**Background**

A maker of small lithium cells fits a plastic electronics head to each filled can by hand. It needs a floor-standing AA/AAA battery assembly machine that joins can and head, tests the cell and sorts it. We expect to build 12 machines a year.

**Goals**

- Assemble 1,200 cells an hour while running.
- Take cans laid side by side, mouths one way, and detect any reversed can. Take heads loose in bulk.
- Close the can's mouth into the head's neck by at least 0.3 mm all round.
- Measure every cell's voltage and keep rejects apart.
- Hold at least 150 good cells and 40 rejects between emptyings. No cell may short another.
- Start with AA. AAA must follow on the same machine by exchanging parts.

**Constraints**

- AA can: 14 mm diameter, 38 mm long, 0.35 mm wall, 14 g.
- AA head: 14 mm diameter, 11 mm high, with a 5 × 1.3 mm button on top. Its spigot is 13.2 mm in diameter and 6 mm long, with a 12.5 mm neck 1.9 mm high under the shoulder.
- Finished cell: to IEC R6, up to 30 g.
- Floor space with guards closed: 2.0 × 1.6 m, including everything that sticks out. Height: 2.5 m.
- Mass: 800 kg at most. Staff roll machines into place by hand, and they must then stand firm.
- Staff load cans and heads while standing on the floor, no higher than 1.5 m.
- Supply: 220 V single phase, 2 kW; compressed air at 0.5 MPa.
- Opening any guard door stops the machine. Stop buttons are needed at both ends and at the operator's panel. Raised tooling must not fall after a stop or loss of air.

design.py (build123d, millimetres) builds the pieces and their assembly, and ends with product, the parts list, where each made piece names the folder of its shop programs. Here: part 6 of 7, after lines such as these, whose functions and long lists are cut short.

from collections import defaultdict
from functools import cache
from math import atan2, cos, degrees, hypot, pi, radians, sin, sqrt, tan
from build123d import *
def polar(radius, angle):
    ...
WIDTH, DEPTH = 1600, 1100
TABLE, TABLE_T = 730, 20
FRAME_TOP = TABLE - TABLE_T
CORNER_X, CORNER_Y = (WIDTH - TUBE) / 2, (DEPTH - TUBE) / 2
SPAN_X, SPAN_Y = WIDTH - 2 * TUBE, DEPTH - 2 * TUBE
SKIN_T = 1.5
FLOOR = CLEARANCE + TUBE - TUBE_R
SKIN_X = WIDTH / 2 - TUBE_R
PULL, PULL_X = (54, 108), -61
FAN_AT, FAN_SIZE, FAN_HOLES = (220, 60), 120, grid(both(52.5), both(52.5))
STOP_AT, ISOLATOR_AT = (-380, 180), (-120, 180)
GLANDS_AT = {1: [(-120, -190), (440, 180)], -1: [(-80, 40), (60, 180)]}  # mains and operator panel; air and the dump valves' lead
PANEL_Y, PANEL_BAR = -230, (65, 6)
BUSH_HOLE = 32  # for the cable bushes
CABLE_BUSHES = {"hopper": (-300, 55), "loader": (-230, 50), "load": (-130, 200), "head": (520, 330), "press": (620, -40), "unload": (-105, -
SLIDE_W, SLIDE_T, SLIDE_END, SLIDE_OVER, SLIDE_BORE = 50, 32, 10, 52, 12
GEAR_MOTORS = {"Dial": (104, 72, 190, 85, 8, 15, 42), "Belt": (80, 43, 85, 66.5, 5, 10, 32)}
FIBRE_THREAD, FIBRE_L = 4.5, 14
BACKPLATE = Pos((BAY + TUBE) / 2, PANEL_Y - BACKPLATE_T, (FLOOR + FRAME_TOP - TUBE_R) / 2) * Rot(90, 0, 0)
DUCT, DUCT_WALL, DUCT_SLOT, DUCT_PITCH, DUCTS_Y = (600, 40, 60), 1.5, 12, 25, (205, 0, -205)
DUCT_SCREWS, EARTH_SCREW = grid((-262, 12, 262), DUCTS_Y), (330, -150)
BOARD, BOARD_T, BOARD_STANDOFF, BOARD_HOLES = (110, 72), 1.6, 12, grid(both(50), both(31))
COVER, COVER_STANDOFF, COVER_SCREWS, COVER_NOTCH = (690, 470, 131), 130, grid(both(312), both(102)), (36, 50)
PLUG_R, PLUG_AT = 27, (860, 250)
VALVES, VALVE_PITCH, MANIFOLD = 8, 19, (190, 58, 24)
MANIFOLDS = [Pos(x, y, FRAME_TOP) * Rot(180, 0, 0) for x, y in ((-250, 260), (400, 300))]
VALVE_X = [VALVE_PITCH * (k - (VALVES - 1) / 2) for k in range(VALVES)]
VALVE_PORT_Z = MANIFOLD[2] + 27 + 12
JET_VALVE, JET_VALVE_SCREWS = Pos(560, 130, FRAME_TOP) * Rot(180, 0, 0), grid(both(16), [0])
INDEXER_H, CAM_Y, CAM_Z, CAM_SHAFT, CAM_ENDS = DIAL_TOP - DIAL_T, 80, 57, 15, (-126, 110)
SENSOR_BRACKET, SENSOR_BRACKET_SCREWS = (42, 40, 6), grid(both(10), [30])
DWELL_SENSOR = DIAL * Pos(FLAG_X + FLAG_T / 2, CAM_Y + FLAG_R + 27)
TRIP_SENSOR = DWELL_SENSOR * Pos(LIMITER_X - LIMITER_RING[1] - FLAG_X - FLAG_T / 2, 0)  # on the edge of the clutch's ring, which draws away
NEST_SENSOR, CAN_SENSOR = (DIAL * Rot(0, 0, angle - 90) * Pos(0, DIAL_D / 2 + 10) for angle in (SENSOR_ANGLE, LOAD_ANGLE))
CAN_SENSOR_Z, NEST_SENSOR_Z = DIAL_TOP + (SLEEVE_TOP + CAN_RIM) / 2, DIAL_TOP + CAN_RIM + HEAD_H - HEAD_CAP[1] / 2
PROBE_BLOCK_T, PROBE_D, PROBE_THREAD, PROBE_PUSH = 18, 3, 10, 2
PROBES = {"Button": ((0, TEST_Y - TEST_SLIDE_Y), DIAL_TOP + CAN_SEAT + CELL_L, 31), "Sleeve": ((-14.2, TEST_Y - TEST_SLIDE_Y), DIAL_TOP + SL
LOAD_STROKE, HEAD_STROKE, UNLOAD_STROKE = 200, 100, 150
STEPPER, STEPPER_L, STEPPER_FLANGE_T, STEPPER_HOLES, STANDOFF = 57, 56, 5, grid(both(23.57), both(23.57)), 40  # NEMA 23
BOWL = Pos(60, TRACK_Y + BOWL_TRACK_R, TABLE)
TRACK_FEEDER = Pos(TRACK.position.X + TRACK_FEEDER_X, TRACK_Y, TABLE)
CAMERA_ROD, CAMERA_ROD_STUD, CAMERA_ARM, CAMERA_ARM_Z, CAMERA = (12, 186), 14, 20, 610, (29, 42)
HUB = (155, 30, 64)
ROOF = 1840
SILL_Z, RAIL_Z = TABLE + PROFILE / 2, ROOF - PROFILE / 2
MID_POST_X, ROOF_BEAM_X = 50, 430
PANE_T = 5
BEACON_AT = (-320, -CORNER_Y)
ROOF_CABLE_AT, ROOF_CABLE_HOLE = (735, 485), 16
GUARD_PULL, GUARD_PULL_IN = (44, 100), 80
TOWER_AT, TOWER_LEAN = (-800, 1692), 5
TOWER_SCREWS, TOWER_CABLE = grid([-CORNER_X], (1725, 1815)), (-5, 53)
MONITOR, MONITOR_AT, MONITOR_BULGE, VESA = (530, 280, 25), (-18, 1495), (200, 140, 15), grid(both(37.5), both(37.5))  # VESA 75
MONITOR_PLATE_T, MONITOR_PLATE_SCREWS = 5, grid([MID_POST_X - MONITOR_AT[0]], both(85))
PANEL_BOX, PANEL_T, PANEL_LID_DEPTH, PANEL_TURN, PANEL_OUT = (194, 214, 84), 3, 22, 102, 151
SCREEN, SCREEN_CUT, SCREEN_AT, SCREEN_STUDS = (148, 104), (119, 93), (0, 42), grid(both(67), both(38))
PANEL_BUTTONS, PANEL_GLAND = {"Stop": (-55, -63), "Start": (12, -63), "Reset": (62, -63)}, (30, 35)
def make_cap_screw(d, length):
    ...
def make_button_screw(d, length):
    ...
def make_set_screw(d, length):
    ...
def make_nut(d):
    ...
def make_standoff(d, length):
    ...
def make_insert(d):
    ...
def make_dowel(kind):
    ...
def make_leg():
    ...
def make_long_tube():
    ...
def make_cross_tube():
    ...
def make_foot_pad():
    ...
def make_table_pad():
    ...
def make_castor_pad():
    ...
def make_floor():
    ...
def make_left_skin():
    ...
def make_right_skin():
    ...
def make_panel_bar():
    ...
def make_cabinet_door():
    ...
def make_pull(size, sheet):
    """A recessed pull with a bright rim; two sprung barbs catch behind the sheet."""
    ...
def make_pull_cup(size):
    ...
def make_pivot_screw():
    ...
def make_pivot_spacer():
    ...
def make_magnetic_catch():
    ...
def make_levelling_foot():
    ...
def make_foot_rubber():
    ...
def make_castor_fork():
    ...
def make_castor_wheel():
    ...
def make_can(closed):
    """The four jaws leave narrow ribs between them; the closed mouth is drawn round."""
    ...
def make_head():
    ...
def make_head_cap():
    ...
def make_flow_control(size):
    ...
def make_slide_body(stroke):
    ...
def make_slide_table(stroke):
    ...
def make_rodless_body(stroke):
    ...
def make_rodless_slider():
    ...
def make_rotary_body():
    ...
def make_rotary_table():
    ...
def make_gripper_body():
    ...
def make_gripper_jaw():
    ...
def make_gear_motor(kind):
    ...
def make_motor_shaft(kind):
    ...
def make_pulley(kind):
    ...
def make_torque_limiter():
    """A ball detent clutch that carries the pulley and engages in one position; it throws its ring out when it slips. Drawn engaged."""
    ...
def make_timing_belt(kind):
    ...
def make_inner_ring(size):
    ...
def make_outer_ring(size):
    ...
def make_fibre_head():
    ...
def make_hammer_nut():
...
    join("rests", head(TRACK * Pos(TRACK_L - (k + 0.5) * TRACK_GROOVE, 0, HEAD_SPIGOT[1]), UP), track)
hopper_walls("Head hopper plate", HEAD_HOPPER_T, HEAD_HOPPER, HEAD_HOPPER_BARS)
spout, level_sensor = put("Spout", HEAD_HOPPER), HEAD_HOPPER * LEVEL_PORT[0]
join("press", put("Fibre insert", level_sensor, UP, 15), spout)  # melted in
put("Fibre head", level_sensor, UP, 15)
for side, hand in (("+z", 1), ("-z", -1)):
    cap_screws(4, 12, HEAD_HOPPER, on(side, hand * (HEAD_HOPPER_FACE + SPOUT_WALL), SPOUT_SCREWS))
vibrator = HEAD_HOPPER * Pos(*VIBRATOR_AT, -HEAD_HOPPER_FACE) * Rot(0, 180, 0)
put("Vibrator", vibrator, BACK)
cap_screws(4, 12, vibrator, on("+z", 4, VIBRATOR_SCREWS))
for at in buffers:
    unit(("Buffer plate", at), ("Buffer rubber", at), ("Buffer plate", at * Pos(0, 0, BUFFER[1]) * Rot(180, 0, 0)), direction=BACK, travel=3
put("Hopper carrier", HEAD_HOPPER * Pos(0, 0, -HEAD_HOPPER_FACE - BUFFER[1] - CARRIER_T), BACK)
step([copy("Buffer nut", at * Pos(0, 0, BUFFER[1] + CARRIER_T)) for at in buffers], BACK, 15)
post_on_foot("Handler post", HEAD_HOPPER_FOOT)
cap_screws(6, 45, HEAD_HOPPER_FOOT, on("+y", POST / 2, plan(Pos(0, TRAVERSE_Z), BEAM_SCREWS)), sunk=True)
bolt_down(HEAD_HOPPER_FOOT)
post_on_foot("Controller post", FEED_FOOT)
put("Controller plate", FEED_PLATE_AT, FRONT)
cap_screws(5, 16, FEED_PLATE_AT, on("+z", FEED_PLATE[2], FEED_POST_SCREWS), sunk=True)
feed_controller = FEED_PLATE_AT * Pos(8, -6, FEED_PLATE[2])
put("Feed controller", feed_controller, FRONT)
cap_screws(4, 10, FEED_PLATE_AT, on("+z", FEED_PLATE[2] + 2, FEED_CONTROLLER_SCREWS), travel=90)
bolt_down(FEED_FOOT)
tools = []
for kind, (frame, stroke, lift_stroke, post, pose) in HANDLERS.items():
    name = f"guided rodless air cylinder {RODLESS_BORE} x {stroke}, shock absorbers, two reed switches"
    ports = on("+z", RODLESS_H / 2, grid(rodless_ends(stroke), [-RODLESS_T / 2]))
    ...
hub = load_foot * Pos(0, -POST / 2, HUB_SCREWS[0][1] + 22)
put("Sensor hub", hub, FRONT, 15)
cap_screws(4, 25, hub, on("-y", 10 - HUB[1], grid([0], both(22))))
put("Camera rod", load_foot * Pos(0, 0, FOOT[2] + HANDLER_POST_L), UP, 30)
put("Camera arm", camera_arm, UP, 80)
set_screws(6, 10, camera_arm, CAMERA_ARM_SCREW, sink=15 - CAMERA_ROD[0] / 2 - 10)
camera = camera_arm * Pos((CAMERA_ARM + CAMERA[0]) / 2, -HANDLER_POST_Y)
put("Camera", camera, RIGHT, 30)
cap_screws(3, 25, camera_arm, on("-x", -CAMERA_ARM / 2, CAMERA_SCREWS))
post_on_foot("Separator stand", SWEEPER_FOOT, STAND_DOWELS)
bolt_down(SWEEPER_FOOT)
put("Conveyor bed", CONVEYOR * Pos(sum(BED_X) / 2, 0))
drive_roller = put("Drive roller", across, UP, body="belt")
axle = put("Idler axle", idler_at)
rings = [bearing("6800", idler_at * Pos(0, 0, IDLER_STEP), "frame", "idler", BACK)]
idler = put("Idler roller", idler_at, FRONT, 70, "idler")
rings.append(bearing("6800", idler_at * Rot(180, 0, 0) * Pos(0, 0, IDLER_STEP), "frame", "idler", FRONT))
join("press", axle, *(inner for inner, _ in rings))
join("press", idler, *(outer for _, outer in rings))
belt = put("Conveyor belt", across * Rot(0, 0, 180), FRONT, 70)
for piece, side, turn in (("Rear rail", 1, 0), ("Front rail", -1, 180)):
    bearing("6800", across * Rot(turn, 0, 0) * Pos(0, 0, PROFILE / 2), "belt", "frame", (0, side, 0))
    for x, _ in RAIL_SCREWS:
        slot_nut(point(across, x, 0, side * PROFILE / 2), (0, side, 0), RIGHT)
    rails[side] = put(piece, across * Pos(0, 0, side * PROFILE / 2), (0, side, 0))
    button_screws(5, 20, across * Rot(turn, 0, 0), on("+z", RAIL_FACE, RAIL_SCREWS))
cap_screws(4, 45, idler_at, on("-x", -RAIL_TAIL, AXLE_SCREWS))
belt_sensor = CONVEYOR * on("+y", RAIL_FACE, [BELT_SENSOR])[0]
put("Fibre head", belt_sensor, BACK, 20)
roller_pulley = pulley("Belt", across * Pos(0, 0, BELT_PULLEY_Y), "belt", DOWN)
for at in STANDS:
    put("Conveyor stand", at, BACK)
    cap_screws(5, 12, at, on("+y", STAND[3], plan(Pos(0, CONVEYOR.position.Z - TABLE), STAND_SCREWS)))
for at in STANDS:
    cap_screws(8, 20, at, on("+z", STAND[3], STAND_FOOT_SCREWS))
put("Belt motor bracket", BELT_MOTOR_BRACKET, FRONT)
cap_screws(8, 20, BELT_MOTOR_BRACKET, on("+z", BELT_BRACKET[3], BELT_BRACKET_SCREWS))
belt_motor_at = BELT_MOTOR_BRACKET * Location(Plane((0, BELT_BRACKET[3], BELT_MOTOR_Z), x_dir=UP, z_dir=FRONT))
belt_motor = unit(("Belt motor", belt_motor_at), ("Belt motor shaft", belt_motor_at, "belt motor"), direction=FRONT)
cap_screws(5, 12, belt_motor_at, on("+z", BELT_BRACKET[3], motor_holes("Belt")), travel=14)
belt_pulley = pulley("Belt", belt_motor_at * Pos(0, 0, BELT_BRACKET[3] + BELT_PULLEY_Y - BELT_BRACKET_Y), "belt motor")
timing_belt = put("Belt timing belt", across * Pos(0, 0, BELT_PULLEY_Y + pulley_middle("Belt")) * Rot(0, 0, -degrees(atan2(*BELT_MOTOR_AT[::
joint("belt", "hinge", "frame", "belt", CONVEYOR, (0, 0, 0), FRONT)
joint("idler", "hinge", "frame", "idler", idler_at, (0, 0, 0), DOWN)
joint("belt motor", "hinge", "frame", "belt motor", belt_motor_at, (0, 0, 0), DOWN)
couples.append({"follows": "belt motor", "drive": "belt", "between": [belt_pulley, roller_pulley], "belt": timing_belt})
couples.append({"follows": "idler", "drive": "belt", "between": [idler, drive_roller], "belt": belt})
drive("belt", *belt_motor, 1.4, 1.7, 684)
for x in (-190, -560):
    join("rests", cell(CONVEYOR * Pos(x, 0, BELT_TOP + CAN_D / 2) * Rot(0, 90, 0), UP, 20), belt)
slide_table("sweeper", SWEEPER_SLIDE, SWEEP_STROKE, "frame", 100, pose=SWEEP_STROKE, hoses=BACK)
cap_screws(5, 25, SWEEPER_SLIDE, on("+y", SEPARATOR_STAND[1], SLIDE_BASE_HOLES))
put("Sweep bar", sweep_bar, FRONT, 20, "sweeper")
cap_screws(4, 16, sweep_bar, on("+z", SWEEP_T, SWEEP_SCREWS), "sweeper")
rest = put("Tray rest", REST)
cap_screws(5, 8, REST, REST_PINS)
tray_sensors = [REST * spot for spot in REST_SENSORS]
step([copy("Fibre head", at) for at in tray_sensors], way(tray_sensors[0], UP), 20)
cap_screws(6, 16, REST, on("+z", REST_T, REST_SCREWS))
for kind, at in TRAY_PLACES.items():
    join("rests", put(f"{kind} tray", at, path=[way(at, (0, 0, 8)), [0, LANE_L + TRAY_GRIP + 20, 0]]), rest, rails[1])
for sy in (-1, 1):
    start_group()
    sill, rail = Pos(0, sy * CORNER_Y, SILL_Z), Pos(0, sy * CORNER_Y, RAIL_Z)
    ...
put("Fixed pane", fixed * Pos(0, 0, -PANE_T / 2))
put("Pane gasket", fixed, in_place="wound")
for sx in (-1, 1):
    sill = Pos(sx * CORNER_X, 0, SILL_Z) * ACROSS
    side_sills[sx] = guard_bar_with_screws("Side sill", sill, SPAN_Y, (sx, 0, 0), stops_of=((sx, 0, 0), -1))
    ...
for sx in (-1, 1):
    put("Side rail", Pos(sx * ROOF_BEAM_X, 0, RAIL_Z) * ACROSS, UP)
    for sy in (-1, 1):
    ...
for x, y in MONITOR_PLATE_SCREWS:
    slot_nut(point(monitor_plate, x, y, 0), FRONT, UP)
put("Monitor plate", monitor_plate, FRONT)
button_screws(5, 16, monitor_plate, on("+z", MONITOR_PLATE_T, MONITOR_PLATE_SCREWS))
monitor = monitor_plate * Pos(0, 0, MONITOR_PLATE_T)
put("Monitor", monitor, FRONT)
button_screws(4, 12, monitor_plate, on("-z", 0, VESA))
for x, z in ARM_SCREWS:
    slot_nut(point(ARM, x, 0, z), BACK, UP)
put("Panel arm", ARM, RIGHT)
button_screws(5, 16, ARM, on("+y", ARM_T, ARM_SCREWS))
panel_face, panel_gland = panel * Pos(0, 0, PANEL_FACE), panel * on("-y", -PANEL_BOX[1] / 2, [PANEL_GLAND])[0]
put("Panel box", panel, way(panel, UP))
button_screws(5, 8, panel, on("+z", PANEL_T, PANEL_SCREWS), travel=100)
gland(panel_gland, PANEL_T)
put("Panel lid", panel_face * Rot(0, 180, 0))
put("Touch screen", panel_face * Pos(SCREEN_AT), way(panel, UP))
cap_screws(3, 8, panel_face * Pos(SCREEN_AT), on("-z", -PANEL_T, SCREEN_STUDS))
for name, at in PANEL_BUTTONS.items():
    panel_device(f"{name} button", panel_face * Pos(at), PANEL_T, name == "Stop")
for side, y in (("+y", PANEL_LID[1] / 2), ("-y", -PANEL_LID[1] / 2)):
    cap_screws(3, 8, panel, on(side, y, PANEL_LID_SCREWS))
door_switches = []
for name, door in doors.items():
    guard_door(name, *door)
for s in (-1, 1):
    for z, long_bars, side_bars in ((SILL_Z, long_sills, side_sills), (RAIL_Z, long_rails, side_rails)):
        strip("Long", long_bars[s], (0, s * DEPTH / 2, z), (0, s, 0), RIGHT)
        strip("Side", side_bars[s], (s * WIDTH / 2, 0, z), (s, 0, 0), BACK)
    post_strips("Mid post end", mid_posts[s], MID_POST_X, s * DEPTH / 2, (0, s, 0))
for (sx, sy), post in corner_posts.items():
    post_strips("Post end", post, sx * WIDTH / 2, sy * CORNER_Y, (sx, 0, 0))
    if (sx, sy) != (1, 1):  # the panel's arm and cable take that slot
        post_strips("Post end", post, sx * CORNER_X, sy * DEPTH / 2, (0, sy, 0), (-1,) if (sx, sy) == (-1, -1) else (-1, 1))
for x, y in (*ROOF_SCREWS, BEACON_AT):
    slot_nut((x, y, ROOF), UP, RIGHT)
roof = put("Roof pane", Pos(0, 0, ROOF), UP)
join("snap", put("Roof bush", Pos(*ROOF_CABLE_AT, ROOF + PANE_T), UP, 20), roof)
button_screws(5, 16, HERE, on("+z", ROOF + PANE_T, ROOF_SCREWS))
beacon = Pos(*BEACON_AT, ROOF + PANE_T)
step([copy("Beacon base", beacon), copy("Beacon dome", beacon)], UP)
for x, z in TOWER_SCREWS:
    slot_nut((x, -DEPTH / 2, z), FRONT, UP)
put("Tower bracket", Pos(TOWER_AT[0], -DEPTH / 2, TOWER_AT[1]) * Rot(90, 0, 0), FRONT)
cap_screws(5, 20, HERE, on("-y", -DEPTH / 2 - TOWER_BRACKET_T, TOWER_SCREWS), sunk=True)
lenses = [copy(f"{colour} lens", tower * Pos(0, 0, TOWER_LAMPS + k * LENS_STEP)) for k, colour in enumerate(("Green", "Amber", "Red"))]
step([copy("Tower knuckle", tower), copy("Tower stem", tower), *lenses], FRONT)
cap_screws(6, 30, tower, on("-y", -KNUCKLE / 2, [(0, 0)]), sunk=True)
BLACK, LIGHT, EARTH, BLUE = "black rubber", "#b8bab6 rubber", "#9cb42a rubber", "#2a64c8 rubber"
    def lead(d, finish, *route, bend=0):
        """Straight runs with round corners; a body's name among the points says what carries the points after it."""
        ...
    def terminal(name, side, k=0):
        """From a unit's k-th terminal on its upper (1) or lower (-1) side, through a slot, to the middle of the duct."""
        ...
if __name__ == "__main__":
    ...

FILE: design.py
    def wire(d, first, second, finish=BLACK):
        start, end = terminal(*first), terminal(*second)
        lane = BACKPLATE.position.X + (325 if start[0][0] + end[0][0] > 2 * BACKPLATE.position.X else -325)
        crossing = [(lane, *run[1][1:]) for run in (start, end)] if start[1][2] != end[1][2] else []
        lead(d, finish, *start, *crossing, *end[::-1])


    def outgoing(*at, lane=None):
        """Out of the duct's left end and into the open cabinet."""
        start = terminal(*at)
        return [*start, (-10 - len(cables) % 5 * 8 if lane is None else lane, *start[1][1:])]


    def through_table(bush, top, shift=(0, 0)):
        x, y = (a + b for a, b in zip(CABLE_BUSHES[bush], shift))
        return [(x, y, LOOM_Z), (x, y, top)]


    def to_station(source, bush, top, shift=(0, 0)):
        start = outgoing(*source)
        return [*start, (start[-1][0], -440 if bush == "belt" else -150, LOOM_Z), *through_table(bush, top, shift)]


    def ending(frame, *spot, out=UP, length=30):
        return [point(frame * Pos(*spot), *(length * v for v in out)), point(frame, *spot)]


    LOOM_Z, ON_TABLE = 560, TABLE + 6
    # Mains, earth and the supplies
    mains_gland, panel_entry = (outside(1, at) for at in GLANDS_AT[1])
    isolator = outside(1, ISOLATOR_AT) * Pos(0, 0, -SKIN_T - 28)
    lead(9, BLACK, (*PLUG_AT, PLUG_R), (PLUG_AT[0], GLANDS_AT[1][0][0], PLUG_R), point(mains_gland, 0, 0, PLUG_AT[0] - SKIN_X), point(mains_gland, 0, 0, -45), point(isolator, 0, -140, -20), point(isolator, 0, -80, 0), point(isolator, 0, -20, 0))
    start = terminal("Breaker", 1, 1)
    lead(7, BLACK, *start, (SKIN_X - 30, *start[1][1:]), (SKIN_X - 30, PANEL_Y + 40, start[1][2]), *ending(isolator, -15, 0, 0, out=LEFT))
    start = terminal("Terminals", -1, 4)  # the supply's earth core goes unbroken to the earth terminals
    lead(4, EARTH, *start, (SKIN_X - 50, *start[1][1:]), (SKIN_X - 50, PANEL_Y + 50, start[1][2]), point(mains_gland, 0, 0, -45), point(mains_gland, 0, 0, -10))
    start = terminal("Terminals", -1, 3)
    lead(3, EARTH, *start, point(BACKPLATE, EARTH_SCREW[0] - 8, DUCTS_Y[2], 30), point(BACKPLATE, EARTH_SCREW[0], EARTH_SCREW[1] + 55, 30), *ending(backplate_earth, 0, 18, 2.5, out=BACK, length=20))
    for tag, via in ((frame_earth, (20, PANEL_Y + 70, FLOOR + 130)), (table_earth, (20, PANEL_Y + 20, LOOM_Z + 60))):
        lead(3, EARTH, *outgoing("Terminals", -1, 2, lane=via[0]), via, *ending(tag, 0, 18, 2.5, out=BACK, length=40))
    for d, first, second in ((7, ("Breaker", -1), ("Branch breakers", -1, 2)), (6, ("Branch breakers", 1, 2), ("First contactor", 1, 1)), (6, ("Branch breakers", 1, 1), ("Power supply", 1, 2)),
                             (6, ("First contactor", -1, 1), ("Second contactor", -1, 1)), (6, ("Second contactor", 1), ("Inverter", 1, 2)), (6, ("Second contactor", 1, 1), ("Branch breakers", 1)),
                             (5, ("Branch breakers", -1), ("Belt controller", -1, 1)), (3, ("Power supply", -1, 1), ("Terminals", 1, 3)), (4, ("Safety relay", 1), ("Inverter", -1, 1)),
                             (5, ("Power supply", -1), ("Terminals", 1, 1)), (4, ("Terminals", 1), ("Controller", 1, 5)), (4, ("Terminals", -1), ("Safety relay", -1)), (4, ("Terminals", 1, 2), ("Vision computer", -1)),
                             (4, ("Safety relay", 1), ("First contactor", -1)), (4, ("Safety relay", 1, 1), ("Second contactor", -1)), (4, ("Safety relay", 1, 2), ("Stepper driver", -1)),
                             (4, ("Safety relay", -1, 1), (0, -1)), (4, ("Safety relay", -1, 2), (1, -1)), (6, ("Controller", 1), (0, 1)), (6, ("Controller", 1, 1), (1, 1)),
                             (4, ("Controller", 1, 2), ("Inverter", -1)), (4, ("Controller", 1, 3), ("Belt controller", -1)), (4, ("Controller", 1, 4), ("Stepper driver", -1, 2)), (5, ("Controller", 1), ("Vision computer", -1, 2))):
        wire(d, first, second, EARTH if d == 3 else BLACK)
    start = outgoing("Terminals", -1, 1, lane=SKIN_X - 40)
    lead(4, BLACK, *start, (SKIN_X - 40, FAN_AT[0], start[1][2]), *ending(fan, 0, -FAN_SIZE / 2, 12, out=FRONT, length=60))

    # Stop buttons, door switches and dump valves
    for side in (-1, 1):
        start, lane = terminal("Safety relay", -1, side + 1), BACKPLATE.position.X + side * 362
        stop_button = outside(side, STOP_AT)
        lead(5, BLACK, *start, (lane, *start[1][1:]), (lane, STOP_AT[0] - 60, 400), (side * 765, STOP_AT[0] - 30, 480), *ending(stop_button, 0, -20, -30, out=FRONT))
    air_gland, dump_gland = (outside(-1, at) for at in GLANDS_AT[-1])
    lead(6, BLACK, *outgoing("Safety relay", 1), (-30, -100, LOOM_Z), point(dump_gland, 0, 0, -80), point(dump_gland, 0, 0, 60), point(air_unit, 68, 140, 60), *ending(air_unit, 68, 70, AIR_UNIT_OUT, out=BACK))
    switches = sorted(door_switches, key=lambda at: (degrees(atan2(at.position.Y, at.position.X)) - 30) % 360)
    inset, level = (SPAN_X / 2 - 3, SPAN_Y / 2 - 3), RAIL_Z - 55
    ends = [(at.position.X, inset[1] * (1 if at.position.Y > 0 else -1), level) if abs(at.position.Y) > inset[1] else (inset[0] * (1 if at.position.X > 0 else -1), at.position.Y, level) for at in switches]
    lead(4, LIGHT, *to_station(("Safety relay", 1, 1), "guard", TABLE + 80, (6, 6)), (inset[0] - 12, inset[1] - 12, TABLE + 250), (inset[0] - 12, inset[1] - 12, level), (inset[0] - 60, inset[1], level), (ends[0][0] + 10, *ends[0][1:]))
    for a, b in zip(ends, ends[1:]):
        corner = [] if a[0] == b[0] or a[1] == b[1] else [(b[0], a[1], level) if abs(a[1]) == inset[1] else (a[0], b[1], level)]
        route = [Vector(p) for p in (a, *corner, b)]
        lead(4, LIGHT, route[0] + (route[1] - route[0]).normalized() * 10, *corner, route[-1] + (route[-2] - route[-1]).normalized() * 10)

    # Lamps, screens and camera
    over_roof = ROOF + PANE_T + 3
    for shift, tail in ((-3, [(-CORNER_X + 40, 2 - SPAN_Y / 2, over_roof), (-WIDTH / 2 - 5, 2 - SPAN_Y / 2, over_roof + 10), *((TOWER_AT[0] + TOWER_CABLE[0], y, TOWER_AT[1] + TOWER_CABLE[1]) for y in (2 - SPAN_Y / 2, -DEPTH / 2 - 24))]),
                        (3, [(BEACON_AT[0] + 70, 2 - SPAN_Y / 2, over_roof), *ending(beacon, 15, 0, 5, out=RIGHT)])):
        x, y = ROOF_CABLE_AT[0] + shift, ROOF_CABLE_AT[1]
        lead(4, LIGHT, *to_station(("Controller", -1, shift), "guard", TABLE + 80, (shift, -6)), (x, y, TABLE + 250), (x, y, over_roof + 14), (CORNER_X, y - 80, over_roof), (CORNER_X, 2 - SPAN_Y / 2, over_roof), *tail)
    # The panel has two leads, side by side in its glands' two-hole seals: screen and start button, and stop and reset buttons
    screen, contacts = panel_face * Pos(SCREEN_AT), {name: panel_face * Pos(*at, -PANEL_T - 44) for name, at in PANEL_BUTTONS.items()}
    for shift, source, tail in ((2.6, ("Controller", -1, 4), [point(panel_gland, 0, 2.6, -70), *ending(screen, 30, -SCREEN_CUT[1] / 2, -20, out=FRONT, length=12)]),
                                (-2.6, ("Safety relay", -1, 1), [point(panel_gland, 0, -2.6, -34), *ending(contacts["Stop"], 0, -10, 0, out=DOWN, length=22)])):
        lead(5, BLACK, *outgoing(*source), (-30 - shift, shift - 100, LOOM_Z - 30), point(panel_entry, shift, 0, -120 - shift), point(panel_entry, shift, 0, 65 - shift), point(panel_entry, 200 - shift, 0, 65 - shift),
             point(panel_gland, 0, shift, 300), *tail)
    lead(3, BLACK, *ending(contacts["Start"], 0, 0, 0, out=DOWN, length=20)[::-1], *ending(screen, 0, -30, -30, out=DOWN, length=36))
    lead(3, BLACK, *ending(contacts["Stop"], 0, 10, 0, out=DOWN)[::-1], *ending(contacts["Reset"], 0, 10, 0, out=DOWN))
    lead(7, BLACK, *to_station(("Vision computer", 1), "rear", TABLE + 260), (MID_POST_X, SPAN_Y / 2 - 14, TABLE + 420), *ending(monitor, MONITOR_PLATE_SCREWS[0][0] + 20, -MONITOR_BULGE[1] / 2, 7, out=FRONT, length=100))
    lead(4, BLACK, *to_station(("Vision computer", 1, 2), "load", TABLE + 690, (-8, 6)), *ending(camera, 0, 0, CAMERA[1] / 2, length=55))

    # Motors and feeders
    lead(8, BLACK, *outgoing("Inverter", 1), (-20, -100, LOOM_Z - 40), *ending(dial_motor_at, GEAR_MOTORS["Dial"][0] / 2 - 1, 0, -170, out=RIGHT, length=70))
    lead(4, BLACK, *outgoing("Safety relay", 1, 2), (-20, -100, LOOM_Z - 70), *ending(dial_motor_at, GEAR_MOTORS["Dial"][0] / 2 - 1, 0, -235, out=RIGHT, length=70))  # the brake
    lead(7, BLACK, *to_station(("Belt controller", 1), "belt", belt_motor_at.position.Z), point(belt_motor_at, 0, 39, -106))
    lead(9, BLACK, *to_station(("Stepper driver", 1), "hopper", TABLE + 145), (-600, 45, 860), (-590, 35, 945), point(stepper_at, -STEPPER / 2, -15, -40), bend=60)
    for d, source, x in ((6, ("Branch breakers", -1), -30), (4, ("Controller", -1, 1), -18)):  # its supply, and the three run signals
        lead(d, BLACK, *to_station(source, "feeders", TABLE + 60, (x + 24, 0)), point(feed_controller, x, -140, 20), point(feed_controller, x, -23, 20))
    for k, tail in enumerate(([(200, 390, ON_TABLE), (200, 390, 790), point(BOWL, 90, 5, 60)], [(TRACK_FEEDER.position.X, 390, ON_TABLE), (TRACK_FEEDER.position.X, 360, 863), point(TRACK_FEEDER, 0, 18, 133)],
                              [(vibrator.position.X + 60, 390, ON_TABLE), point(vibrator, -60, -200, 25), *ending(vibrator, 0, -16, 25, out=FRONT, length=60)])):
        x = 20 * k - 10
        lead(5, BLACK, point(feed_controller, x, -23, 50), (*point(feed_controller, x, 0, 50)[:2], ON_TABLE), (570 + 6 * k, 50, ON_TABLE), (570 + 6 * k, 390, ON_TABLE), *tail)

    # Sensors, gathered at the hub
    lead(5, BLACK, *to_station(("Controller", -1, 5), "loader", TABLE + 100, (-8, 7)), (-290, 90, TABLE + 150), *ending(hub, 15 - HUB[0], -10, 0, out=LEFT, length=45))
    lane = [(520, 235, ON_TABLE), (-275, 235, ON_TABLE), (-275, 20, ON_TABLE + 40)]
    sensor_routes = (
        ending(cheek_face, 0, -54, 2, out=FRONT, length=40)[::-1] + [(-360, -90, 875), (-350, 10, 875)],
        ending(NEST_SENSOR, 0, SENSOR_BRACKET[2] + FIBRE_L, NEST_SENSOR_Z, out=BACK, length=40)[::-1] + lane,
        ending(DWELL_SENSOR, 0, 33, CAM_Z, out=BACK, length=30)[::-1] + [(380, 235, ON_TABLE), *lane[1:]],
        ending(TRIP_SENSOR, 0, 33, CAM_Z, out=BACK, length=30)[::-1] + [(190, 235, ON_TABLE), *lane[1:]],
        ending(track_sensor, 0, 0, FIBRE_L)[::-1] + [(305, 340, 800), (305, 235, ON_TABLE), *lane[1:]],
        ending(bowl_sensor, 0, 0, FIBRE_L)[::-1] + [(-100, 235, ON_TABLE), *lane[1:]],
        ending(level_sensor, 0, 0, FIBRE_L, length=50)[::-1] + [(-110, 400, 970), (-120, 235, ON_TABLE), *lane[1:]],
        ending(CAN_SENSOR, 0, SENSOR_BRACKET[2] + FIBRE_L, CAN_SENSOR_Z, out=BACK)[::-1] + [(35, 30, ON_TABLE), (35, 235, ON_TABLE), *lane[1:]],
        *(ending(at, 0, 0, FIBRE_L, length=40)[::-1] + [(-275, at.position.Y, ON_TABLE), *lane[1:]] for at in tray_sensors),
        ending(belt_sensor, 0, 0, FIBRE_L)[::-1] + [(-255, -150, ON_TABLE + 20), (-255, 10, ON_TABLE + 20)],
        ending(chute_sensor, 0, 0, FIBRE_L, length=20)[::-1] + [(-185, 20, 915)],
    )
    for port, route in zip(HUB_PORTS, sensor_routes):
        lead(2.5, BLACK, *route, *ending(hub, port[0], -HUB[1], port[1], out=FRONT))

    # Air: from the service unit to both valve terminals, then two hoses and a switch lead to each actuator; the bowl's jet has a valve of its own
    lead(10, BLUE, *ending(air_unit, 105, 0, AIR_UNIT_OUT, out=RIGHT, length=50)[::-1], point(air_gland, -80, 0, 100), point(air_gland, 0, 0, 100), point(air_gland, 0, 0, -120), (-520, 260, 540), *ending(MANIFOLDS[0], -115, 0, 12, out=LEFT, length=110))
    lead(10, BLUE, *ending(MANIFOLDS[0], 115, 0, 12, out=RIGHT, length=50)[::-1], (-50, 270, 645), (130, 290, 645), *ending(MANIFOLDS[1], -115, 0, 12, out=LEFT, length=70))
    lead(4, BLUE, *ending(MANIFOLDS[1], 115, 0, 12, out=RIGHT, length=60)[::-1], point(JET_VALVE, 6, -60, 90), *ending(JET_VALVE, 6, 0, 34, length=56))
    lead(4, BLACK, *ending(JET_VALVE, -6, 0, 34, length=FRAME_TOP - LOOM_Z + 6)[::-1], (480, 200, LOOM_Z - 40), *through_table("load", 860, (8, 7)), *ending(jet, 15, 0, 8, out=RIGHT))
    lead(4, BLACK, *outgoing("Controller", -1, 2), (-30, -120, LOOM_Z - 90), (0, 220, LOOM_Z - 60), point(JET_VALVE, -20, -90, 200), *ending(JET_VALVE, 0, -40, 11, out=FRONT, length=50))
    for k, at in enumerate(MANIFOLDS):
        for source, x in (((k, -1, 2), -40), (("Controller", -1, k), 40)):
            lead(7, BLACK, *outgoing(*source), (-30, -120, LOOM_Z - 60), point(at, x, 130, 160), *ending(at, x + 10, 66, 40, out=BACK, length=64))
    load_loop, head_loop = [(-130, 45, 965), (-170, 170, 1000), (-215, 20, 1040), "load traverse", (-160, -15, 1165)], [(400, 230, 1290), "head traverse", (270, 250, 1230)]
    unload_loop = [(-40, -270, 1255), "unload traverse", (130, -275, 1250)]
    wrist_loop = [*unload_loop, (215, -285, 1235), (400, -290, 1090), "unload lift", (265, -305, 985)]
    press_loop = [(640, -60, 960), (700, -110, 1075), (550, -110, 1220)]
    test_loop = [*press_loop, (450, -265, 1215), (290, -235, 1160)]
    routes = {
        "turner": ("loader", 830, []), "load lift": ("loader", 900, load_loop), "load gripper": ("loader", 900, [*load_loop, (-115, -45, 1130)]), "load traverse": ("load", 1217, []),
        "pusher": ("unload", 880, []), "unload traverse": ("unload", 1217, []), "unload lift": ("unload", 1230, [*unload_loop, (175, -250, 1200)]), "wrist": ("unload", 1230, [*wrist_loop, (150, -335, 1030)]),
        "unload gripper": ("unload", 1230, [*wrist_loop[:-1], (290, -250, 1000), (215, -160, 1005)]), "separator": ("rear", 800, [(260, 390, 850)]), "head traverse": ("head", 1217, []), "head lift": ("head", 1260, head_loop),
        "head gripper": ("head", 1260, [*head_loop, (262, 320, 1140)]), "press": ("press", 850, press_loop), "test head": ("press", 850, test_loop),
        "sweeper": ("unload", 850, []),
    }
    taken = defaultdict(int)  # lines in each bush
    for k, (name, (bush, top, loop)) in enumerate(routes.items()):
        valve = MANIFOLDS[k // VALVES] * Pos(VALVE_X[k % VALVES], 0)
        for (body, mouth, outward), (y, z) in zip(mouths[name], ((-8, VALVE_PORT_Z), (8, VALVE_PORT_Z), (49, MANIFOLD[2] + 36))):
            d = 3 if y > 8 else 8 if name == "press" else 4
            shift = Vector(*polar(2.4 * sqrt(taken[bush]), 137.5 * taken[bush]), 0) * (1.6 if bush == "press" else 1)
            taken[bush] += 1
            lifted = shift + Vector(0, 0, shift.Y - shift.X / 2)
            run = [p if isinstance(p, str) else Vector(p) + lifted for p in (*through_table(bush, top), *loop)]
            lead(d, BLACK, point(valve, 0, y, z), point(valve, 0, y, FRAME_TOP - LOOM_Z), *run, body, Vector(mouth) + Vector(outward) * 7.5 * d, mouth, bend=70)
    for k, ((x, y), *_) in enumerate(PROBES.values()):
        lead(2, BLACK, *to_station(("Controller", -1, k + 2), "press", 850, (-9, 4 * k - 2)), *test_loop, point(tester, x, y - 70, 20), "test head", *ending(tester, x, y - PROBE_D / 2, -SLIDE_END - PROBE_BLOCK_T - 4, out=FRONT, length=50), bend=70)

    # The safety relay's signal contact tells the controller of a stop, so that nothing moves after a reset until the start button is pressed
    wire(4, ("Safety relay", -1), ("Controller", -1, 5))

    assembly = Compound(children=[
        *[at * make_leg() for at in places["Leg"]],  # Leg
        *[at * make_long_tube() for at in places["Long tube"]],  # Long tube
        *[at * make_cross_tube() for at in places["Cross tube"]],  # Cross tube
        *[at * make_foot_pad() for at in places["Foot pad"]],  # Foot pad
        *[at * make_table_pad() for at in places["Table pad"]],  # Table pad
        *[at * make_castor_pad() for at in places["Castor pad"]],  # Castor pad
        *[at * make_floor() for at in places["Floor"]],  # Floor
        *[at * make_left_skin() for at in places["Left skin"]],  # Left skin
        *[at * make_right_skin() for at in places["Right skin"]],  # Right skin
        *[at * make_panel_bar() for at in places["Panel bar"]],  # Panel bar
        *[at * make_cabinet_door() for at in places["Cabinet door"]],  # Cabinet door
        *[at * make_pull(PULL, SKIN_T) for at in places["Cabinet pull"]],  # Cabinet pull
        *[at * make_pull_cup(PULL) for at in places["Cabinet pull cup"]],  # Cabinet pull cup
        *[at * make_pivot_screw() for at in places["Pivot screw"]],  # Pivot screw
        *[at * make_pivot_spacer() for at in places["Pivot spacer"]],  # Pivot spacer
        *[at * make_magnetic_catch() for at in places["Magnetic catch"]],  # Magnetic catch
        *[at * make_levelling_foot() for at in places["Levelling foot"]],  # Levelling foot
        *[at * make_foot_rubber() for at in places["Foot rubber"]],  # Foot rubber
        *[at * make_nut(16) for at in places["Lock nut"]],  # Lock nut
        *[at * make_castor_fork() for at in places["Castor fork"]],  # Castor fork
        *[at * make_castor_wheel() for at in places["Castor wheel"]],  # Castor wheel
        *[at * make_can(False) for at in places["Can"]],  # Can
        *[at * make_head() for at in places["Head"]],  # Head
        *[at * make_head_cap() for at in places["Head cap"]],  # Head cap
        *[at * make_can(True) for at in places["Cell can"]],  # Cell can
        *[at * make_head() for at in places["Cell head"]],  # Cell head
        *[at * make_head_cap() for at in places["Cell cap"]],  # Cell cap
        *[at * make_flow_control("small") for at in places["Flow control"]],  # Flow control
        *[at * make_flow_control("small") for at in places["Small check valve"]],  # Small check valve
        *[at * make_hammer_nut() for at in places["Hammer nut"]],  # Hammer nut
        *[at * make_station_foot() for at in places["Station foot"]],  # Station foot
        *[at * make_fibre_head() for at in places["Fibre head"]],  # Fibre head
        *[at * make_dowel("Dowel") for at in places["Dowel"]],  # Dowel
        *[at * make_dowel("Long dowel") for at in places["Long dowel"]],  # Long dowel
        *[at * make_rotary_body() for at in places["Rotary body"]],  # Rotary body
        *[at * make_rotary_table() for at in places["Rotary table"]],  # Rotary table
        *[at * make_backplate() for at in places["Backplate"]],  # Backplate
        *[at * make_backplate_cover() for at in places["Backplate cover"]],  # Backplate cover
        *[at * make_standoff(5, COVER_STANDOFF) for at in places["Cover standoff"]],  # Cover standoff
        *[at * make_din_rail("Upper") for at in places["Upper rail"]],  # Upper rail
        *[at * make_din_rail("Lower") for at in places["Lower rail"]],  # Lower rail
        *[at * make_duct() for at in places["Duct"]],  # Duct
        *[at * make_duct_lid() for at in places["Duct lid"]],  # Duct lid
        *[at * make_din_unit("Breaker") for at in places["Breaker"]],  # Breaker
        *[at * make_din_unit("Branch breakers") for at in places["Branch breakers"]],  # Branch breakers
        *[at * make_din_unit("First contactor") for at in places["Contactor"]],  # Contactor
        *[at * make_din_unit("Power supply") for at in places["Power supply"]],  # Power supply
        *[at * make_din_unit("Inverter") for at in places["Inverter"]],  # Inverter
        *[at * make_din_unit("Belt controller") for at in places["Belt controller"]],  # Belt controller
        *[at * make_din_unit("Stepper driver") for at in places["Stepper driver"]],  # Stepper driver
        *[at * make_din_unit("Vision computer") for at in places["Vision computer"]],  # Vision computer
        *[at * make_din_unit("Controller") for at in places["Controller"]],  # Controller
        *[at * make_din_unit("Safety relay") for at in places["Safety relay"]],  # Safety relay
        *[at * make_din_unit("Terminals") for at in places["Terminals"]],  # Terminals
        *[at * make_valve_board() for at in places["Valve board"]],  # Valve board
        *[at * make_standoff(3, BOARD_STANDOFF) for at in places["Board standoff"]],  # Board standoff
        *[at * make_earth_tag() for at in places["Earth tag"]],  # Earth tag
        *[at * make_toothed_washer() for at in places["Toothed washer"]],  # Toothed washer
        *[at * make_fan() for at in places["Fan"]],  # Fan
        *[at * make_panel_head("stop") for at in places["Stop button"]],  # Stop button
        *[at * make_panel_head("isolator") for at in places["Isolator knob"]],  # Isolator knob
        *[at * make_legend_ring() for at in places["Legend ring"]],  # Legend ring
        *[at * make_contact_block() for at in places["Contact block"]],  # Contact block
        *[at * make_gland() for at in places["Gland"]],  # Gland
        *[at * make_gland_nut() for at in places["Gland nut"]],  # Gland nut
        *[at * make_plug() for at in places["Mains plug"]],  # Mains plug
        *[at * make_air_unit() for at in places["Air unit"]],  # Air unit
        *[at * make_table() for at in places["Table"]],  # Table
        *[at * make_cable_bush(BUSH_HOLE, TABLE_T) for at in places["Cable bush"]],  # Cable bush
        *[at * make_manifold() for at in places["Valve manifold"]],  # Valve manifold
        *[at * make_jet_valve() for at in places["Jet valve"]],  # Jet valve
        *[at * make_indexer_housing() for at in places["Indexer housing"]],  # Indexer housing
        *[at * make_indexer_turret() for at in places["Indexer turret"]],  # Indexer turret
        *[at * make_indexer_cam() for at in places["Indexer cam"]],  # Indexer cam
        *[at * make_torque_limiter() for at in places["Torque limiter"]],  # Torque limiter
        *[at * make_dial_motor_bracket() for at in places["Dial motor bracket"]],  # Dial motor bracket
        *[at * make_belt_guard() for at in places["Belt guard"]],  # Belt guard
        *[at * make_dwell_flag() for at in places["Dwell flag"]],  # Dwell flag
        *[at * make_dwell_sensor_bracket() for at in places["Dwell sensor bracket"]],  # Dwell sensor bracket
        *[at * make_nest_sensor_bracket() for at in places["Nest sensor bracket"]],  # Nest sensor bracket
        *[at * make_can_sensor_bracket() for at in places["Can sensor bracket"]],  # Can sensor bracket
        *[at * make_proximity_switch() for at in places["Proximity switch"]],  # Proximity switch
        *[at * make_dial() for at in places["Dial"]],  # Dial
        *[at * make_nest_bush() for at in places["Nest bush"]],  # Nest bush
        *[at * make_nest_sleeve() for at in places["Nest sleeve"]],  # Nest sleeve
        *[at * make_nest_plug() for at in places["Nest plug"]],  # Nest plug
        *[at * make_nest_spring() for at in places["Nest spring"]],  # Nest spring
        *[at * make_circlip() for at in places["Circlip"]],  # Circlip
        *[at * make_press_base() for at in places["Press base"]],  # Press base
        *[at * make_press_side() for at in places["Press side"]],  # Press side
        *[at * make_press_tie() for at in places["Press tie"]],  # Press tie
        *[at * make_press_crown() for at in places["Press crown"]],  # Press crown
        *[at * make_guide_post() for at in places["Guide post"]],  # Guide post
        *[at * make_ram() for at in places["Ram"]],  # Ram
        *[at * make_ball_bush() for at in places["Ball bush"]],  # Ball bush
        *[at * make_punch_holder() for at in places["Punch holder"]],  # Punch holder
        *[at * make_punch() for at in places["Punch"]],  # Punch
        *[at * make_punch_insert() for at in places["Punch insert"]],  # Punch insert
        *[at * make_spring_pin() for at in places["Spring pin"]],  # Spring pin
        *[at * make_anvil_riser() for at in places["Anvil riser"]],  # Anvil riser
        *[at * make_anvil() for at in places["Anvil"]],  # Anvil
        *[at * make_press_cylinder() for at in places["Press cylinder"]],  # Press cylinder
        *[at * make_press_rod() for at in places["Press rod"]],  # Press rod
        *[at * make_floating_joint() for at in places["Floating joint"]],  # Floating joint
        *[at * make_flow_control("large") for at in places["Pilot check valve"]],  # Pilot check valve
        *[at * make_flow_control("large") for at in places["Press flow control"]],  # Press flow control
        *[at * make_test_plate() for at in places["Test plate"]],  # Test plate
        *[at * make_probe_block() for at in places["Probe block"]],  # Probe block
        *[at * make_loader_post() for at in places["Loader post"]],  # Loader post
        *[at * make_loader_plate() for at in places["Loader plate"]],  # Loader plate
        *[at * make_cradle() for at in places["Cradle"]],  # Cradle
        *[at * make_pusher_bracket() for at in places["Pusher bracket"]],  # Pusher bracket
        *[at * make_pusher_cylinder() for at in places["Pusher cylinder"]],  # Pusher cylinder
        *[at * make_pusher_rod() for at in places["Pusher rod"]],  # Pusher rod
        *[at * make_plunger() for at in places["Plunger"]],  # Plunger
        *[at * make_turner_pocket() for at in places["Turner pocket"]],  # Turner pocket
        *[at * make_hopper_plate() for at in places["Hopper plate"]],  # Hopper plate
        *[at * make_hopper_bar("Long") for at in places["Long hopper bar"]],  # Long hopper bar
        *[at * make_hopper_bar("Short") for at in places["Short hopper bar"]],  # Short hopper bar
        *[at * make_hopper_shoe() for at in places["Hopper shoe"]],  # Hopper shoe
        *[at * make_brush_shoe() for at in places["Brush shoe"]],  # Brush shoe
        *[at * make_brush_back() for at in places["Brush back"]],  # Brush back
        *[at * make_bristles() for at in places["Bristles"]],  # Bristles
        *[at * make_hopper_cheek() for at in places["Hopper cheek"]],  # Hopper cheek
        *[at * make_metering_roller() for at in places["Metering roller"]],  # Metering roller
        *[at * make_roller_shaft() for at in places["Roller shaft"]],  # Roller shaft
        *[at * make_step_disc() for at in places["Step disc"]],  # Step disc
        *[at * make_fork_sensor() for at in places["Fork sensor"]],  # Fork sensor
        *[at * make_shaft_coupling() for at in places["Shaft coupling"]],  # Shaft coupling
        *[at * make_stepper() for at in places["Stepper"]],  # Stepper
        *[at * make_stepper_shaft() for at in places["Stepper shaft"]],  # Stepper shaft
        *[at * make_standoff(4, STANDOFF) for at in places["Motor standoff"]],  # Motor standoff
        *[at * make_hopper_post() for at in places["Hopper post"]],  # Hopper post
        *[at * make_hopper_foot() for at in places["Hopper foot"]],  # Hopper foot
        *[at * make_can_chute() for at in places["Can chute"]],  # Can chute
        *[at * make_bowl_drive() for at in places["Bowl drive"]],  # Bowl drive
        *[at * make_bowl() for at in places["Bowl"]],  # Bowl
        *[at * make_insert(4) for at in places["Fibre insert"]],  # Fibre insert
        *[at * make_insert(5) for at in places["Jet insert"]],  # Jet insert
        *[at * make_bowl_clamp() for at in places["Bowl clamp"]],  # Bowl clamp
        *[at * make_track_feeder() for at in places["Track feeder"]],  # Track feeder

        *[at * make_head_track() for at in places["Head track"]],  # Head track
        *[at * make_separator_stand() for at in places["Separator stand"]],  # Separator stand
        *[at * make_separator() for at in places["Separator"]],  # Separator
        *[at * make_head_anvil_post() for at in places["Head anvil post"]],  # Head anvil post
        *[at * make_head_hopper_plate() for at in places["Head hopper plate"]],  # Head hopper plate
        *[at * make_hopper_bar("Long head") for at in places["Long head hopper bar"]],  # Long head hopper bar
        *[at * make_hopper_bar("Short head") for at in places["Short head hopper bar"]],  # Short head hopper bar
        *[at * make_hopper_carrier() for at in places["Hopper carrier"]],  # Hopper carrier
        *[at * make_buffer_plate() for at in places["Buffer plate"]],  # Buffer plate
        *[at * make_buffer_rubber() for at in places["Buffer rubber"]],  # Buffer rubber
        *[at * make_nut(6) for at in places["Buffer nut"]],  # Buffer nut
        *[at * make_spout() for at in places["Spout"]],  # Spout
        *[at * make_vibrator() for at in places["Vibrator"]],  # Vibrator
        *[at * make_controller_post() for at in places["Controller post"]],  # Controller post
        *[at * make_controller_plate() for at in places["Controller plate"]],  # Controller plate
        *[at * make_feed_controller() for at in places["Feed controller"]],  # Feed controller
        *[at * make_handler_post() for at in places["Handler post"]],  # Handler post
        *[at * make_beam("Load") for at in places["Load beam"]],  # Load beam
        *[at * make_beam("Head") for at in places["Head beam"]],  # Head beam
        *[at * make_beam("Unload") for at in places["Unload beam"]],  # Unload beam
        *[at * make_lift_adapter() for at in places["Lift adapter"]],  # Lift adapter
        *[at * make_gripper_bracket() for at in places["Gripper bracket"]],  # Gripper bracket
        *[at * make_gripper_body() for at in places["Gripper body"]],  # Gripper body
        *[at * make_gripper_jaw() for at in places["Gripper jaw"]],  # Gripper jaw
        *[at * make_finger() for at in places["Finger"]],  # Finger
        *[at * make_side_finger() for at in places["Side finger"]],  # Side finger
        *[at * make_wrist_hanger() for at in places["Wrist hanger"]],  # Wrist hanger
        *[at * make_wrist_arm() for at in places["Wrist arm"]],  # Wrist arm
        *[at * make_camera_rod() for at in places["Camera rod"]],  # Camera rod
        *[at * make_camera_arm() for at in places["Camera arm"]],  # Camera arm
        *[at * make_camera() for at in places["Camera"]],  # Camera
        *[at * make_sensor_hub() for at in places["Sensor hub"]],  # Sensor hub
        *[at * make_conveyor_bed() for at in places["Conveyor bed"]],  # Conveyor bed
        *[at * make_conveyor_rail(-1) for at in places["Front rail"]],  # Front rail
        *[at * make_conveyor_rail(1) for at in places["Rear rail"]],  # Rear rail
        *[at * make_drive_roller() for at in places["Drive roller"]],  # Drive roller
        *[at * make_idler_roller() for at in places["Idler roller"]],  # Idler roller
        *[at * make_idler_axle() for at in places["Idler axle"]],  # Idler axle
        *[at * make_conveyor_belt() for at in places["Conveyor belt"]],  # Conveyor belt
        *[at * make_conveyor_stand() for at in places["Conveyor stand"]],  # Conveyor stand
        *[at * make_belt_motor_bracket() for at in places["Belt motor bracket"]],  # Belt motor bracket
        *[at * make_sweep_bar() for at in places["Sweep bar"]],  # Sweep bar
        *[at * make_tray_rest() for at in places["Tray rest"]],  # Tray rest
        *[at * make_tray("Cell") for at in places["Cell tray"]],  # Cell tray
        *[at * make_tray("Reject") for at in places["Reject tray"]],  # Reject tray
        *[at * make_corner_post() for at in places["Corner post"]],  # Corner post
        *[at * make_mid_post() for at in places["Mid post"]],  # Mid post
        *[at * make_long_sill() for at in places["Long sill"]],  # Long sill
        *[at * make_side_sill() for at in places["Side sill"]],  # Side sill
        *[at * make_long_rail() for at in places["Long rail"]],  # Long rail
        *[at * make_side_rail() for at in places["Side rail"]],  # Side rail
        *[at * make_slot_strip("Long") for at in places["Long strip"]],  # Long strip
        *[at * make_slot_strip("Side") for at in places["Side strip"]],  # Side strip
        *[at * make_slot_strip("Post") for at in places["Post strip"]],  # Post strip
        *[at * make_slot_strip("Post end") for at in places["Post end strip"]],  # Post end strip
        *[at * make_slot_strip("Mid post end") for at in places["Mid post end strip"]],  # Mid post end strip
        *[at * make_corner_bracket() for at in places["Corner bracket"]],  # Corner bracket
        *[at * make_hinge_stile() for at in places["Hinge stile"]],  # Hinge stile
        *[at * make_lock_stile() for at in places["Lock stile"]],  # Lock stile
        *[at * make_door_rail("Narrow") for at in places["Narrow door rail"]],  # Narrow door rail
        *[at * make_door_rail("Side") for at in places["Side door rail"]],  # Side door rail
        *[at * make_door_rail("Wide") for at in places["Wide door rail"]],  # Wide door rail
        *[at * make_door_pane("Narrow") for at in places["Narrow door pane"]],  # Narrow door pane
        *[at * make_door_pane("Side") for at in places["Side door pane"]],  # Side door pane
        *[at * make_door_pane("Wide") for at in places["Wide door pane"]],  # Wide door pane
        *[at * make_fixed_pane() for at in places["Fixed pane"]],  # Fixed pane
        *[at * make_roof_pane() for at in places["Roof pane"]],  # Roof pane
        *[at * make_cable_bush(ROOF_CABLE_HOLE, PANE_T) for at in places["Roof bush"]],  # Roof bush
        *[at * make_pane_gasket() for at in places["Pane gasket"]],  # Pane gasket
        *[at * make_door_gasket("Narrow") for at in places["Narrow door gasket"]],  # Narrow door gasket
        *[at * make_door_gasket("Side") for at in places["Side door gasket"]],  # Side door gasket
        *[at * make_door_gasket("Wide") for at in places["Wide door gasket"]],  # Wide door gasket
        *[at * make_pull(GUARD_PULL, PANE_T) for at in places["Guard pull"]],  # Guard pull
        *[at * make_pull_cup(GUARD_PULL) for at in places["Guard pull cup"]],  # Guard pull cup
        *[at * make_post_leaf() for at in places["Post leaf"]],  # Post leaf
        *[at * make_door_leaf() for at in places["Door leaf"]],  # Door leaf
        *[at * make_door_switch() for at in places["Door switch"]],  # Door switch
        *[at * make_switch_target() for at in places["Switch target"]],  # Switch target
        *[at * make_door_stop() for at in places["Door stop"]],  # Door stop
        *[at * make_tower_bracket() for at in places["Tower bracket"]],  # Tower bracket
        *[at * make_tower_knuckle() for at in places["Tower knuckle"]],  # Tower knuckle
        *[at * make_tower_stem() for at in places["Tower stem"]],  # Tower stem
        *[at * make_tower_lens() for at in places["Green lens"]],  # Green lens
        *[at * make_tower_lens() for at in places["Amber lens"]],  # Amber lens
        *[at * make_tower_lens() for at in places["Red lens"]],  # Red lens
        *[at * make_beacon_base() for at in places["Beacon base"]],  # Beacon base
        *[at * make_beacon_dome() for at in places["Beacon dome"]],  # Beacon dome
        *[at * make_monitor_plate() for at in places["Monitor plate"]],  # Monitor plate
        *[at * make_monitor() for at in places["Monitor"]],  # Monitor
        *[at * make_panel_arm() for at in places["Panel arm"]],  # Panel arm
        *[at * make_panel_box() for at in places["Panel box"]],  # Panel box
        *[at * make_panel_lid() for at in places["Panel lid"]],  # Panel lid
        *[at * make_touch_screen() for at in places["Touch screen"]],  # Touch screen
        *[at * make_panel_head("button") for at in places["Start button"]],  # Start button
        *[at * make_panel_head("button") for at in places["Reset button"]],  # Reset button
        *[at * make_slide_body(20) for at in places["Slide body 20"]],  # Slide body 20
        *[at * make_slide_table(20) for at in places["Slide table 20"]],  # Slide table 20
        *[at * make_slide_body(30) for at in places["Slide body 30"]],  # Slide body 30
        *[at * make_slide_table(30) for at in places["Slide table 30"]],  # Slide table 30
        *[at * make_slide_body(40) for at in places["Slide body 40"]],  # Slide body 40
        *[at * make_slide_table(40) for at in places["Slide table 40"]],  # Slide table 40
        *[at * make_slide_body(60) for at in places["Slide body 60"]],  # Slide body 60
        *[at * make_slide_table(60) for at in places["Slide table 60"]],  # Slide table 60
        *[at * make_gear_motor("Dial") for at in places["Dial motor"]],  # Dial motor
        *[at * make_motor_shaft("Dial") for at in places["Dial motor shaft"]],  # Dial motor shaft
        *[at * make_pulley("Dial") for at in places["Dial pulley"]],  # Dial pulley
        *[at * make_timing_belt("Dial") for at in places["Dial timing belt"]],  # Dial timing belt
        *[at * make_gear_motor("Belt") for at in places["Belt motor"]],  # Belt motor
        *[at * make_motor_shaft("Belt") for at in places["Belt motor shaft"]],  # Belt motor shaft
        *[at * make_pulley("Belt") for at in places["Belt pulley"]],  # Belt pulley
        *[at * make_timing_belt("Belt") for at in places["Belt timing belt"]],  # Belt timing belt
        *[at * make_inner_ring("6000") for at in places["Inner ring 6000"]],  # Inner ring 6000
        *[at * make_outer_ring("6000") for at in places["Outer ring 6000"]],  # Outer ring 6000
        *[at * make_inner_ring("6800") for at in places["Inner ring 6800"]],  # Inner ring 6800
        *[at * make_outer_ring("6800") for at in places["Outer ring 6800"]],  # Outer ring 6800
        *[at * make_probe("Button") for at in places["Button probe"]],  # Button probe
        *[at * make_probe("Sleeve") for at in places["Sleeve probe"]],  # Sleeve probe
        *[at * make_rodless_body(LOAD_STROKE) for at in places["Load traverse body"]],  # Load traverse body
        *[at * make_rodless_slider() for at in places["Load traverse slider"]],  # Load traverse slider
        *[at * make_rodless_body(HEAD_STROKE) for at in places["Head traverse body"]],  # Head traverse body
        *[at * make_rodless_slider() for at in places["Head traverse slider"]],  # Head traverse slider
        *[at * make_rodless_body(UNLOAD_STROKE) for at in places["Unload traverse body"]],  # Unload traverse body
        *[at * make_rodless_slider() for at in places["Unload traverse slider"]],  # Unload traverse slider
        *[at * make_cap_screw(3, 6) for at in places["Cap screw M3x6"]],  # Cap screw M3x6
        *[at * make_cap_screw(3, 8) for at in places["Cap screw M3x8"]],  # Cap screw M3x8
        *[at * make_cap_screw(3, 10) for at in places["Cap screw M3x10"]],  # Cap screw M3x10
        *[at * make_cap_screw(3, 12) for at in places["Cap screw M3x12"]],  # Cap screw M3x12
        *[at * make_cap_screw(3, 25) for at in places["Cap screw M3x25"]],  # Cap screw M3x25
        *[at * make_cap_screw(4, 10) for at in places["Cap screw M4x10"]],  # Cap screw M4x10
        *[at * make_cap_screw(4, 12) for at in places["Cap screw M4x12"]],  # Cap screw M4x12
        *[at * make_cap_screw(4, 16) for at in places["Cap screw M4x16"]],  # Cap screw M4x16
        *[at * make_cap_screw(4, 20) for at in places["Cap screw M4x20"]],  # Cap screw M4x20
        *[at * make_cap_screw(4, 25) for at in places["Cap screw M4x25"]],  # Cap screw M4x25
        *[at * make_cap_screw(4, 30) for at in places["Cap screw M4x30"]],  # Cap screw M4x30
        *[at * make_cap_screw(4, 45) for at in places["Cap screw M4x45"]],  # Cap screw M4x45
        *[at * make_cap_screw(5, 8) for at in places["Cap screw M5x8"]],  # Cap screw M5x8
        *[at * make_cap_screw(5, 10) for at in places["Cap screw M5x10"]],  # Cap screw M5x10
        *[at * make_cap_screw(5, 12) for at in places["Cap screw M5x12"]],  # Cap screw M5x12
        *[at * make_cap_screw(5, 16) for at in places["Cap screw M5x16"]],  # Cap screw M5x16
        *[at * make_cap_screw(5, 20) for at in places["Cap screw M5x20"]],  # Cap screw M5x20
        *[at * make_cap_screw(5, 25) for at in places["Cap screw M5x25"]],  # Cap screw M5x25
        *[at * make_cap_screw(5, 35) for at in places["Cap screw M5x35"]],  # Cap screw M5x35
        *[at * make_cap_screw(6, 16) for at in places["Cap screw M6x16"]],  # Cap screw M6x16
        *[at * make_cap_screw(6, 25) for at in places["Cap screw M6x25"]],  # Cap screw M6x25
        *[at * make_cap_screw(6, 30) for at in places["Cap screw M6x30"]],  # Cap screw M6x30
        *[at * make_cap_screw(6, 45) for at in places["Cap screw M6x45"]],  # Cap screw M6x45
        *[at * make_cap_screw(6, 50) for at in places["Cap screw M6x50"]],  # Cap screw M6x50
        *[at * make_cap_screw(8, 12) for at in places["Cap screw M8x12"]],  # Cap screw M8x12
        *[at * make_cap_screw(8, 16) for at in places["Cap screw M8x16"]],  # Cap screw M8x16
        *[at * make_cap_screw(8, 20) for at in places["Cap screw M8x20"]],  # Cap screw M8x20

        *[at * make_cap_screw(8, 25) for at in places["Cap screw M8x25"]],  # Cap screw M8x25
        *[at * make_cap_screw(8, 30) for at in places["Cap screw M8x30"]],  # Cap screw M8x30
        *[at * make_cap_screw(8, 35) for at in places["Cap screw M8x35"]],  # Cap screw M8x35
        *[at * make_cap_screw(10, 25) for at in places["Cap screw M10x25"]],  # Cap screw M10x25
        *[at * make_cap_screw(10, 30) for at in places["Cap screw M10x30"]],  # Cap screw M10x30
        *[at * make_cap_screw(10, 35) for at in places["Cap screw M10x35"]],  # Cap screw M10x35
        *[at * make_button_screw(4, 6) for at in places["Button screw M4x6"]],  # Button screw M4x6
        *[at * make_button_screw(4, 12) for at in places["Button screw M4x12"]],  # Button screw M4x12
        *[at * make_button_screw(5, 8) for at in places["Button screw M5x8"]],  # Button screw M5x8
        *[at * make_button_screw(5, 16) for at in places["Button screw M5x16"]],  # Button screw M5x16
        *[at * make_button_screw(5, 20) for at in places["Button screw M5x20"]],  # Button screw M5x20
        *[at * make_button_screw(6, 10) for at in places["Button screw M6x10"]],  # Button screw M6x10
        *[at * make_button_screw(6, 30) for at in places["Button screw M6x30"]],  # Button screw M6x30
        *[at * make_button_screw(8, 20) for at in places["Button screw M8x20"]],  # Button screw M8x20
        *[at * make_button_screw(8, 40) for at in places["Button screw M8x40"]],  # Button screw M8x40
        *[at * make_set_screw(4, 5) for at in places["Set screw M4x5"]],  # Set screw M4x5
        *[at * make_set_screw(4, 8) for at in places["Set screw M4x8"]],  # Set screw M4x8
        *[at * make_set_screw(5, 10) for at in places["Set screw M5x10"]],  # Set screw M5x10
        *[at * make_set_screw(6, 8) for at in places["Set screw M6x8"]],  # Set screw M6x8
        *[at * make_set_screw(6, 10) for at in places["Set screw M6x10"]],  # Set screw M6x10
        *[at * make_set_screw(6, 12) for at in places["Set screw M6x12"]],  # Set screw M6x12
    ])

    product = {
        "name": "AA/AAA battery assembly machine",
        "yearly": 12,
        "pieces": pieces,
        "bodies": bodies,
        "joins": joins,
        "joints": joints,
        "stops": stops,
        "couples": couples,
        "followers": followers,
        "springs": springs,
        "drives": drives,
        "tools": tools,
        # 220 V, 16 A from the plug, by the isolator and the breaker to the branch breakers. C4: power supply, 1.3 A. C6: both contactors and the inverter (dial motor, 1.1 A).
        #   C2, behind the contactors: the belt controller (belt motor, 0.3 A) and the feed controller (bowl drive, track feeder and vibrator, 0.5 A).
        # The supply's earth core goes straight to the earth terminals; from them to a tag each on backplate, cabinet and table, and by a core of its cable to each motor and feeder.
        # 24 V, 10 A from the power supply, by the fused terminals: controller, safety relay, computer, monitor, touch screen, hub, jet valve, tower, beacon and fan, 4.5 A.
        # 24 V switched by the safety relay: both contactor coils, the inverter's safe torque off, the dial motor's brake (0.4 A), both dump valves,
        #   the stepper driver (stepper, 3 A a phase) and the two valve boards (0.1 A a valve).
        # The three stop buttons and nine door switches form the safety relay's two-channel loop. Any of them cuts all motors, lets the brake stop the dial in about 0.1 s,
        #   and vents the air; only the air that holds up the ram, the lifts and the test head, holds the wrist and closes the grippers stays in.
        # Controller inputs: the reed switches by the valve terminals; nine fibre heads, the fork sensor, the dwell switch and the clutch's trip switch by the hub; the cell's voltage from the probes; the safety relay's signal contact.
        # Controller outputs: the valves, inverter, belt controller and stepper driver, and a run signal each for bowl and track (by the track's fibre) and the vibrator (by the spout's fibre).
        # The camera and the monitor hang on the computer, the touch screen and the start button on the controller, the panel's stop and reset buttons on the safety relay.
        # Each lead is drawn as one round cable with all its cores
        "cables": cables,
        # These pairs are screwed together before coating, and their dowel holes drilled and reamed through both: the bare press base, set to a nest
        #   with a gauge pin, and each bare foot on the table; then each foot on its post. A pair is numbered, marked at one end and parted,
        #   and the holes of the piece that lifts off are opened to H7 for the m6 pins.
        "tolerances": {"together": [
            *(["Table", base] for base in ("Press base", "Station foot")),
            *(["Station foot", post] for post in ("Separator stand", "Handler post", "Loader post", "Controller post", "Head anvil post")),
        ]},
        "order": order,
